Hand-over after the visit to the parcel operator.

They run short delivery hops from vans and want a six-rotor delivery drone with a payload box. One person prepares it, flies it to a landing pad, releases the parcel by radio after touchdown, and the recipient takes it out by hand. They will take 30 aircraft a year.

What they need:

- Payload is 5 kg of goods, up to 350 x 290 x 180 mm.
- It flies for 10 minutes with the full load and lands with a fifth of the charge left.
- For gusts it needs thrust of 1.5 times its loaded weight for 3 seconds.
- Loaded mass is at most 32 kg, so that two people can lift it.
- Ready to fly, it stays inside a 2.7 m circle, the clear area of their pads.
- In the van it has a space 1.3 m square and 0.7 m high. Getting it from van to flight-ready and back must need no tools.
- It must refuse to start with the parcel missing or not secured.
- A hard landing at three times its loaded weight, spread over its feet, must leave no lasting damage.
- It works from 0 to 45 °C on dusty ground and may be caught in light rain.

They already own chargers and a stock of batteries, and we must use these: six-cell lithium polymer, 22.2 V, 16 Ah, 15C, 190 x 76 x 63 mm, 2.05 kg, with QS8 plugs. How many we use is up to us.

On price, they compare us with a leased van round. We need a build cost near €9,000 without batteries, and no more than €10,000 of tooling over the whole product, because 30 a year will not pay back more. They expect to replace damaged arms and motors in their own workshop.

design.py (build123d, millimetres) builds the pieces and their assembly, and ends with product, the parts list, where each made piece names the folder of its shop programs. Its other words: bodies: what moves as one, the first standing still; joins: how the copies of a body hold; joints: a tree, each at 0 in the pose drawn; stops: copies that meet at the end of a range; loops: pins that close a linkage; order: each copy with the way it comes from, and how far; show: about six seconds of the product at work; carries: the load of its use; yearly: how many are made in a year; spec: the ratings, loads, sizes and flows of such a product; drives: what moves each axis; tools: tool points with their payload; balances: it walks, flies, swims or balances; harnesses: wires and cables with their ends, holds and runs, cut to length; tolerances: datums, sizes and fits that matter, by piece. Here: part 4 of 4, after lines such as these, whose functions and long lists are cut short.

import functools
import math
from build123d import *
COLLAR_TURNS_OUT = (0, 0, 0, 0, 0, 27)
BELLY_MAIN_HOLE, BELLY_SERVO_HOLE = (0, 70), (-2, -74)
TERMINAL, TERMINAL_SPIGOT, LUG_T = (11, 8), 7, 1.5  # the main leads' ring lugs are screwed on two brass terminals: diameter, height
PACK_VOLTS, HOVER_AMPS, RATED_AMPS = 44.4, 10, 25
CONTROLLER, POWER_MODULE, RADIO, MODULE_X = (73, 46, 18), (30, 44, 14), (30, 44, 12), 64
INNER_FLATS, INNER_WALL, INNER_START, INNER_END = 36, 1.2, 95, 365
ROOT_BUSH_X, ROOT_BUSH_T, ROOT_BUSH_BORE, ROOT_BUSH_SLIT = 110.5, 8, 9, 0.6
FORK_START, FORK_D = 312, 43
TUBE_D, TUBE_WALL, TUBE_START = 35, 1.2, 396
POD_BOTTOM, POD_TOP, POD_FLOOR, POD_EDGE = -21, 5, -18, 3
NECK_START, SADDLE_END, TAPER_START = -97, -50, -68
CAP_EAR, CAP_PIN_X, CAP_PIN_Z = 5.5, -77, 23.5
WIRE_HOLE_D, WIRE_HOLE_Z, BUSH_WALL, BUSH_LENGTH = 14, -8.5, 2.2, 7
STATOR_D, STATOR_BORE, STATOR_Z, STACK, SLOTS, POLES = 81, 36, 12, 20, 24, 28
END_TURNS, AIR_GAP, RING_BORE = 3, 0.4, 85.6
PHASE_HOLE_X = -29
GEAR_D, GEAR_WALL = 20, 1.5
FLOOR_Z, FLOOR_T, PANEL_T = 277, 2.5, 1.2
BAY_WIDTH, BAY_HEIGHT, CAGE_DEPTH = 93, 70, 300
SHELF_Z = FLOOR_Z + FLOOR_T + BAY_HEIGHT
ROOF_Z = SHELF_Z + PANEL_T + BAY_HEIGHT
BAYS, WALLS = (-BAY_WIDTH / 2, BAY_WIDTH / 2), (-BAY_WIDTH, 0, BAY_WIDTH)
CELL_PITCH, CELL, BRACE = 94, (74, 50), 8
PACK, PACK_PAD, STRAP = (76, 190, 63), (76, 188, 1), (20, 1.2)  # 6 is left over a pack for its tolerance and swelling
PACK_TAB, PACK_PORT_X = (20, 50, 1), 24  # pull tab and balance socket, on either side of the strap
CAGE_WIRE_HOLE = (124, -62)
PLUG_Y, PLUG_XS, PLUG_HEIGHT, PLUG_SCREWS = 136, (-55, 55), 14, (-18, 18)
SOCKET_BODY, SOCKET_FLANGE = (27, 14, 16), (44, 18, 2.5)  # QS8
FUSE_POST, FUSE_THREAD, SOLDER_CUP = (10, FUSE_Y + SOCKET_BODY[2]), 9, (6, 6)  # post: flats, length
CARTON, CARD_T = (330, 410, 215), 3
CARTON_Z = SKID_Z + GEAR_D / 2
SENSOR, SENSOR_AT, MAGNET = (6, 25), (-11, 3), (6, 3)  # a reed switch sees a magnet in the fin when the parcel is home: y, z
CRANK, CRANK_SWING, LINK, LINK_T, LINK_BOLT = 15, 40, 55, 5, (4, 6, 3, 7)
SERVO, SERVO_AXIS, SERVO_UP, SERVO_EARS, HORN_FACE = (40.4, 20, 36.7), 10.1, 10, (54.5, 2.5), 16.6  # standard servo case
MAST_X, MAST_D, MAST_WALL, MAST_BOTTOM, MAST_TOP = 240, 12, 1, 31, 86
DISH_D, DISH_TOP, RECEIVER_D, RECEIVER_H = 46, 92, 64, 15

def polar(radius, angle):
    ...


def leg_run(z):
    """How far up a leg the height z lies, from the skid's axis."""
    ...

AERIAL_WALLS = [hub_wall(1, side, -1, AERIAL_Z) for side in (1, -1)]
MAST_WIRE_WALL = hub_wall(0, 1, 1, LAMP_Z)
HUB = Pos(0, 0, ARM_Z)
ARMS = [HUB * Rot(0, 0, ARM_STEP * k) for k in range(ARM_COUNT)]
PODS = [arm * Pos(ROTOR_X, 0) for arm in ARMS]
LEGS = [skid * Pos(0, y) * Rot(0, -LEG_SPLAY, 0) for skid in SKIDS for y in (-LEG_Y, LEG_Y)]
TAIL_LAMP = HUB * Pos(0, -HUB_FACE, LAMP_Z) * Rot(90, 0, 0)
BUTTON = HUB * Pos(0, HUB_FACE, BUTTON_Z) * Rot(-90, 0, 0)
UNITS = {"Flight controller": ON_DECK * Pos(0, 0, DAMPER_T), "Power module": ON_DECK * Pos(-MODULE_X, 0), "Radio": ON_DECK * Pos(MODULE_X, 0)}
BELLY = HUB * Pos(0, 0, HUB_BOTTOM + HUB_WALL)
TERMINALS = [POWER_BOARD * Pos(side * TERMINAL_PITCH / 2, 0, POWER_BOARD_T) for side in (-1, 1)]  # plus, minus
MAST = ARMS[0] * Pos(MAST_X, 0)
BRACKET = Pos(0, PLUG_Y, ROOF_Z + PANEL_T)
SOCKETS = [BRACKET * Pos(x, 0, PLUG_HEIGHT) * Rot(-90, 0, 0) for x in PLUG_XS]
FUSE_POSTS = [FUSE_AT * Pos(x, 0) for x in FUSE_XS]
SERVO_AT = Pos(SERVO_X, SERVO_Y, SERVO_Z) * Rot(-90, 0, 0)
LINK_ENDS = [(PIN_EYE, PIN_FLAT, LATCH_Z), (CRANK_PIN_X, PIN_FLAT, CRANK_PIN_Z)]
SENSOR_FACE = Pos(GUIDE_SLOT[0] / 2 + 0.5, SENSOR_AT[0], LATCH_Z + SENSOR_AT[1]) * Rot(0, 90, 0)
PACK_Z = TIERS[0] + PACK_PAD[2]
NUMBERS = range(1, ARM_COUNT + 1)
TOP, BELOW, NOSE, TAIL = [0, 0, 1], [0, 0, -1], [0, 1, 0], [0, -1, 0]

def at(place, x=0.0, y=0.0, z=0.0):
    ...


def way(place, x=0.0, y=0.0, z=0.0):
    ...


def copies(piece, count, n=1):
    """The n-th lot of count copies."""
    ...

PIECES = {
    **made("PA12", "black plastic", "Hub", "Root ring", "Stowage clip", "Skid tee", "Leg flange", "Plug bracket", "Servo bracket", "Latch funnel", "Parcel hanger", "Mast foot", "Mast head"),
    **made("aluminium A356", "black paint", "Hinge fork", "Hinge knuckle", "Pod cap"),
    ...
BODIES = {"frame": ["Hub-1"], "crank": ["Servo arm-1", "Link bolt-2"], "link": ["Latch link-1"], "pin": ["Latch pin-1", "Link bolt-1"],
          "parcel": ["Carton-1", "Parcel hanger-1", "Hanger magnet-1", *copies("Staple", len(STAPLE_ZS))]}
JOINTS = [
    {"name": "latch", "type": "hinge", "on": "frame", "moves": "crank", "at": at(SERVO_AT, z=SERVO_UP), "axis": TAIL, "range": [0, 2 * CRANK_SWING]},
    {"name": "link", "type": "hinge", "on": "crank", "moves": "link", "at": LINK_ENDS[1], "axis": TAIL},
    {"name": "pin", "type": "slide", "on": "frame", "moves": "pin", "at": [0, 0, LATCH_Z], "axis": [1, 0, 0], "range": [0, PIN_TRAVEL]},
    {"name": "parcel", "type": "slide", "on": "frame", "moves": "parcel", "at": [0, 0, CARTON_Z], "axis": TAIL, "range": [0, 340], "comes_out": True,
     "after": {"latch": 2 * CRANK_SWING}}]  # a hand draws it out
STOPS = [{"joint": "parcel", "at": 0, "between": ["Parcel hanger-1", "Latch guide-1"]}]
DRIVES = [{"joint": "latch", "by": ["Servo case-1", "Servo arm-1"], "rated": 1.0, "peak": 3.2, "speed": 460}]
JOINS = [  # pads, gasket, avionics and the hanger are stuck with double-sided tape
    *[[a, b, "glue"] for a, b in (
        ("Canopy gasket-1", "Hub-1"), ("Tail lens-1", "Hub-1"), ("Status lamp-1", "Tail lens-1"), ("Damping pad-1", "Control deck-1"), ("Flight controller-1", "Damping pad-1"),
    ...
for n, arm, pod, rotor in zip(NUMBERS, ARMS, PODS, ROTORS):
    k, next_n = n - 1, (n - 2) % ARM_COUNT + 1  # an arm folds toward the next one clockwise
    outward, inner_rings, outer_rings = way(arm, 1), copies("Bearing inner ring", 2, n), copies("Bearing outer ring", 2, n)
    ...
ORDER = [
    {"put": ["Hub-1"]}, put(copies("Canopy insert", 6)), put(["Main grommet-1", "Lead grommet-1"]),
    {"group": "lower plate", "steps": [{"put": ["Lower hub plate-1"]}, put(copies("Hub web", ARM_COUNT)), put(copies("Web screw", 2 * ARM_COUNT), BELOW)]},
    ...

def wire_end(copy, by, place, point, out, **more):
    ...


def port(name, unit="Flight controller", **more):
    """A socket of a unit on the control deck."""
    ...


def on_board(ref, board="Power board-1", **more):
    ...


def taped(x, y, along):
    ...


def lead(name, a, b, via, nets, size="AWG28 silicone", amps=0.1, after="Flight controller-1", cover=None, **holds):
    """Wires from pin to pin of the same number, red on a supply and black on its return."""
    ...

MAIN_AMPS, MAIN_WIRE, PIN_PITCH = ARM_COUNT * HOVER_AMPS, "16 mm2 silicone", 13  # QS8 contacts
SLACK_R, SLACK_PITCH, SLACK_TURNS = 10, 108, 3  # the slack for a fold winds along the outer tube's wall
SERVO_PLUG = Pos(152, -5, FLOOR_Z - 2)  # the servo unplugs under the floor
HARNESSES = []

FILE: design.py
for n, arm, pod in zip(NUMBERS, ARMS, PODS):
    board, fitted, inward = f"Speed controller-{n}", f"Controller screw-{3 * n}", way(pod, -1, 0, 0.5)
    phases = "UVW" if n % 2 else "WVU"
    slack = [at(arm, FORK_START), *[at(arm, TUBE_START + SLACK_PITCH * k / 6, *polar(SLACK_R, 180 + 60 * k)) for k in range(6 * SLACK_TURNS + 1)]]
    trefoil = {str(k + 1): at(pod * Pos(PHASE_HOLE_X, 0), *polar(2.2, 120 * (k - 1)), STATOR_Z - END_TURNS) for k in range(3)}
    HARNESSES += [
        {"name": f"Arm {n}", "after": f"@drive {n}",
         "ends": {"outlet": on_board(f"J1{n}", after=f"Root bush-{n}"), "signal": on_board(f"J2{n}", after=f"Root bush-{n}"),
                  **{name: on_board(ref, board, out=inward, after=fitted) for name, ref in (("plus", "J1"), ("minus", "J6"), ("pulse", "J2"))}},
         "holds": {"root": {"by": f"Root bush-{n}", "at": at(arm, ROOT_BUSH_X), "along": way(arm, 1), "after": f"Root bush-{n}"},
                   "neck": {"by": f"Wire bush-{n}", "at": at(pod, SADDLE_END + BUSH_LENGTH / 2, 0, WIRE_HOLE_Z), "along": way(arm, 1), "after": fitted}},
         "runs": [["outlet", 34, "root"], ["signal", 60, at(arm, INNER_START - 9, -10, -3), "root"],
                  {"via": ["root", 706, *slack, at(pod, CAP_PIN_X, 0, WIRE_HOLE_Z), "neck"], "cover": "braid"},
                  ["neck", 29, "plus"], ["neck", 29, "minus"], ["neck", 18, "pulse"]],
         "wires": [[f"ARM{n}>VBAT", "outlet.2", "plus.1", "AWG12 silicone red", RATED_AMPS], ["GND", "outlet.1", "minus.1", "AWG12 silicone black", RATED_AMPS],
                   [f"PWM{n}>PWM", "signal.1", "pulse.1", "AWG26 silicone white", 0.01], ["GND>RETURN", "signal.2", "pulse.2", "AWG26 silicone black", 0.01]]},
        {"name": f"Phase leads {n}", "after": fitted,
         "ends": {"motor": wire_end(f"Stator winding-{n}", "lead", pod, (PHASE_HOLE_X, 0, STATOR_Z - END_TURNS), BELOW, row=way(pod, 0, 1), pins=trefoil),
                  **{phase: on_board(f"J{3 + k}", board, out=inward) for k, phase in enumerate("UVW")}},
         "holds": {"fan": {"at": at(pod, -13, 0, -7), "along": way(pod, 1)}},
         "runs": [["motor", 27.5, at(pod, PHASE_HOLE_X + 1, 0, 0), "fan"], ["fan", 30, "U"], ["fan", 26.5, "V"], ["fan", 30, "W"]],
         "wires": [[phase, f"motor.{pin}", f"{phase}.1", "AWG14 silicone black", RATED_AMPS] for pin, phase in enumerate(phases, 1)]}]

for k, x, socket, (plus, minus) in zip((1, 2), BAYS, SOCKETS, (("MID1", "GND"), ("PACK", "MID2"))):
    x += PACK_PORT_X  # the leads leave beside the strap
    HARNESSES.append({
        "name": f"Battery lead {k}", "after": f"Battery strap-{k}",
        "ends": {"pack": wire_end(f"Battery-{k}", "lead", Pos(x, 0, PACK_Z), (0, PACK[1] / 2, 45), NOSE, pitch=8),
                 "plug": wire_end(f"Battery socket-{k}", "QS8", socket, (0, 0, SOCKET_FLANGE[2]), TOP, amps=110, keyed="the packs are alike")},
        "runs": [["pack", 225, [x, CAGE_DEPTH / 2 + 56, SHELF_Z + 30], "plug"]],
        "wires": [[plus, "pack.2", "plug.2", f"{MAIN_WIRE} red", MAIN_AMPS], [minus, "pack.1", "plug.1", f"{MAIN_WIRE} black", MAIN_AMPS]]})

CUPS = [wire_end(f"Battery socket-{k}", "solder", socket, (side * PIN_PITCH / 2, 0, -SOCKET_BODY[2]), BELOW) for k, socket in enumerate(SOCKETS, 1) for side in (-1, 1)]
HARNESSES += [
    *[{"name": f"Fuse link {k}", "after": "Fuse post-2",  # each post is soldered to its link before it is bonded in
       "ends": {"cup": CUPS[k], "post": wire_end(f"Fuse post-{k}", "solder", post, (0, 0, -FUSE_POST[1]), BELOW)},
       "runs": [["cup", 63, at(BRACKET, side * 32, -38, PLUG_HEIGHT), "post"]],
       "wires": [[f"MID{k}", "cup.1", "post.1", f"{MAIN_WIRE} blue", MAIN_AMPS]]} for k, side, post in zip((1, 2), (-1, 1), FUSE_POSTS)],
    {"name": "Main lead", "after": "@undercarriage",  # soldered to the sockets on the bench; it parts from the hub at two ring lugs, screwed from above
     "ends": {"plus": {**CUPS[3], "after": "Socket screw-4"}, "minus": {**CUPS[0], "after": "Socket screw-4"},
              **{name: wire_end(f"Main terminal-{k}", "ring M5", place, (0, 0, TERMINAL[1]), TAIL, row=TOP) for k, (name, place) in enumerate(zip(("feed", "return"), TERMINALS), 1)}},
     "holds": {f"{cup} tie": {"tie": "Cage roof-1", "at": at(BRACKET, side * 55, -51, 4.5), "along": [-side * 0.5, -1, 0], "after": "Socket screw-4"}
               for side, cup in ((1, "plus"), (-1, "minus"))},
     "runs": [[cup, 38, f"{cup} tie", 160, at(BELLY, side * 22, BELLY_MAIN_HOLE[1], -23), at(BELLY, side * 4.5, BELLY_MAIN_HOLE[1]), at(HUB, side * 6, 58, 2), lug]
              for side, cup, lug in ((1, "plus", "feed"), (-1, "minus", "return"))],
     "wires": [["PACK", "plus.1", "feed.1", f"{MAIN_WIRE} red", MAIN_AMPS], ["GND", "minus.1", "return.1", f"{MAIN_WIRE} black", MAIN_AMPS]]},
    {"name": "Servo tail", "after": "Servo screw-4",
     "ends": {"servo": wire_end("Servo case-1", "lead", SERVO_AT, (SERVO_AXIS, 0, -22), (1, 0, 0), row=TOP),
              "sensor": wire_end("Parcel sensor-1", "lead", SENSOR_FACE, (0, 0, SENSOR[1]), TOP),
              "plug": wire_end("Cage floor-1", "Dupont 6", SERVO_PLUG, (0, 0, 0), NOSE, mates="Servo lead.a", after="@undercarriage", fitted_in_place=True)},
     "holds": {"tape": {"by": "tape", "on": "Cage floor-1", "at": at(SERVO_PLUG, -20, 0, -0.6), "along": NOSE},
               "floor": {"by": "tape", "on": "Cage floor-1", "at": [93, -50, FLOOR_Z - 1.6], "along": [1, 0, 0]}},
     "runs": [["servo", 43, "tape"], {"via": ["sensor", 82, [52, -30, FLOOR_Z - 8], "floor", 85, at(SERVO_PLUG, -20, -40), "tape"], "cover": "twisted"},
              {"via": ["tape", 62, at(SERVO_PLUG, -9, 32), "plug"], "cover": "twisted"}],
     "wires": [[net, start, f"plug.{pin}", f"AWG24 silicone {colour}", amps] for pin, (net, start, colour, amps) in enumerate((
         ("GND", "servo.1", "black", 1), ("+7V4", "servo.2", "red", 1), ("LATCH", "servo.3", "white", 0.01), ("ANGLE", "servo.4", "white", 0.01),
         ("HOME", "sensor.1", "white", 0.01), ("GND", "sensor.2", "black", 0.01)), 1)]},
    lead("Servo lead", wire_end("Cage floor-1", "Dupont 6", SERVO_PLUG, (0, 0, 0), TAIL, mates="Servo tail.plug"), on_board("J4", fitted_in_place=True),
         [190, [CAGE_WIRE_HOLE[0] + 10, -50, FLOOR_Z - 15], [*CAGE_WIRE_HOLE, FLOOR_Z], [*CAGE_WIRE_HOLE, SHELF_Z], "leg",
          118, [*CAGE_WIRE_HOLE, ROOF_Z], [110, -56, ROOF_Z + 16], "roof", 185, [32, -62, ROOF_Z + 10], at(BELLY, *BELLY_SERVO_HOLE), at(HUB, -2, -68, 20)],
         "GND +7V4 LATCH ANGLE HOME GND", "AWG24 silicone", 1, "@undercarriage", "twisted",
         roof={"by": "tape", "on": "Cage roof-1", "at": [80, -CELL_PITCH / 2, ROOF_Z + PANEL_T + 2.5], "along": [-1, 0, 0], "after": "Skid plug-3"},
         leg={"tie": "Leg-1", "at": at(LEGS[0], 0, GEAR_D / 2 + 2.8, leg_run(SHELF_Z + BAY_HEIGHT / 2)), "along": way(LEGS[0], z=1)}),
    lead("Loom", on_board("J2"), port("Loom"), [45], "PWM1 PWM2 PWM3 PWM4 PWM5 PWM6 LATCH ENABLE CURRENT ANGLE HOME GND"),
    lead("Feed lead", on_board("J3"), port("Feed", "Power module"), [90, at(HUB, -45, -48, 26)], "FEED GND", "AWG22 silicone", 0.2),
    lead("Supply lead", port("Supply", "Power module"), port("Supply"), [70], "+5V +5V VOLTS GND GND", "AWG26 silicone", 0.6),
    lead("Control lead", port("Control", "Radio"), port("Control"), [55], "+5V SBUS GND", amps=0.3),
    lead("Telemetry lead", port("Telemetry", "Radio"), port("Telemetry"), [90], "+5V DOWNLINK UPLINK GND"),
    lead("Button lead", wire_end("Arming button-1", "solder", BUTTON, (0, 0, -19.1), BELOW, pitch=4), port("Button"),
         [70, at(HUB, -8, 128, 26), "tape", 70], "ARM GND", cover="twisted", tape=taped(-5, 88, TAIL)),
    lead("Lamp lead", wire_end("Status lamp-1", "solder", TAIL_LAMP, (0, 0, -10), BELOW, pitch=2.54), port("Lamp"),
         [60, at(HUB, 6, -130, 25), "tape", 85], "LAMP GND", amps=0.02, cover="twisted", tape=taped(10, -102, NOSE)),
    lead("Mast lead", wire_end("Satellite receiver-1", "lead", MAST, (0, 0, DISH_TOP), BELOW, pitch=1), port("Mast", fitted_in_place=True),
         [95, at(MAST, 1, 0, MAST_BOTTOM + 4), at(MAST, -8, 0, MAST_BOTTOM - 6), "arm", 195, at(HUB, 192, 32, 19), *[at(HUB * MAST_WIRE_WALL, z=z) for z in (16, -8)], at(HUB, 112, 36, 26),
          "tape", 120, at(HUB, 15, 68, 30)],
         "+5V CANH CANL GND", cover="braid", arm={"tie": "Inner arm-1", "at": at(MAST, -28, 0, INNER_FLATS / 2 + 1.8), "along": [-1, 0, 0]}, tape=taped(76, 52, [-1, 0.4, 0]))]

for k, wall, via, holds in ((1, AERIAL_WALLS[0], [110, at(HUB, 85, -78, 29)], {}),
                            (2, AERIAL_WALLS[1], [115, at(HUB, -85, -84, 26), "tape", 120, at(HUB, 42, -70, 30)], {"tape": taped(-12, -88, [1, 0, 0])})):
    HARNESSES.append({
        "name": f"Aerial lead {k}", "after": "Flight controller-1", "holds": holds, "runs": [["aerial", *via, "radio"]],
        "ends": {"aerial": wire_end(f"Aerial-{k}", "lead", HUB * wall, (0, 0, -8), BELOW),
                 "radio": wire_end("Radio-1", "U.FL", UNITS["Radio"], (7 if k == 1 else -7, -16, RADIO[2]), TOP, exit=TAIL, keyed="the aerials are alike")},
        "cables": [{"kind": "coax", "d": 1.13, "from": "aerial", "to": "radio", "amps": 0.05}]})
product = {
    "name": "Parcel delivery hexacopter",
    "yearly": 30,
    "pieces": PIECES,
    "bodies": BODIES,
    "joins": JOINS,
    "joints": JOINTS,
    "stops": STOPS,
    "loops": [{"between": ["link", "pin"], "at": LINK_ENDS[0], "axis": TAIL}],
    "drives": DRIVES,
    "tools": [{"on": "Carton-1", "at": [0, 0, CARTON_Z + CARD_T], "payload_kg": 5}],  # the crossbars carry it; the pin only keeps it from sliding out
    "balances": True,
    "harnesses": HARNESSES,
    "order": ORDER,
    "tolerances": {"together": [["Propeller hub", "Propeller plate"]]},  # the blade bolts' holes are reamed H7 with the plate screwed on; the two stay a pair
    "show": [
        {"move": {"collar 6": -360 * COLLAR_TURNS_OUT[5], "blade 2a": 90, "blade 2b": -90}, "seconds": 1.5},
        {"move": {f"rotor {n}": -1800 if n % 2 else 1800 for n in NUMBERS}, "seconds": 3, "steady": True},
        {"move": {"latch": 2 * CRANK_SWING}, "seconds": 0.5},
        {"move": {"parcel": 300}, "seconds": 1.5}],
    "carries": [{"on": copies("Crossbar", 2), "newtons": 50}],
    "spec": {"grams": 20000, "volts": PACK_VOLTS,
             "loads": [{"on": "Motor pod-1", "newtons": 150, "way": TOP, "at": at(PODS[0], z=POD_FLOOR)}]},  # one rotor's full thrust
}
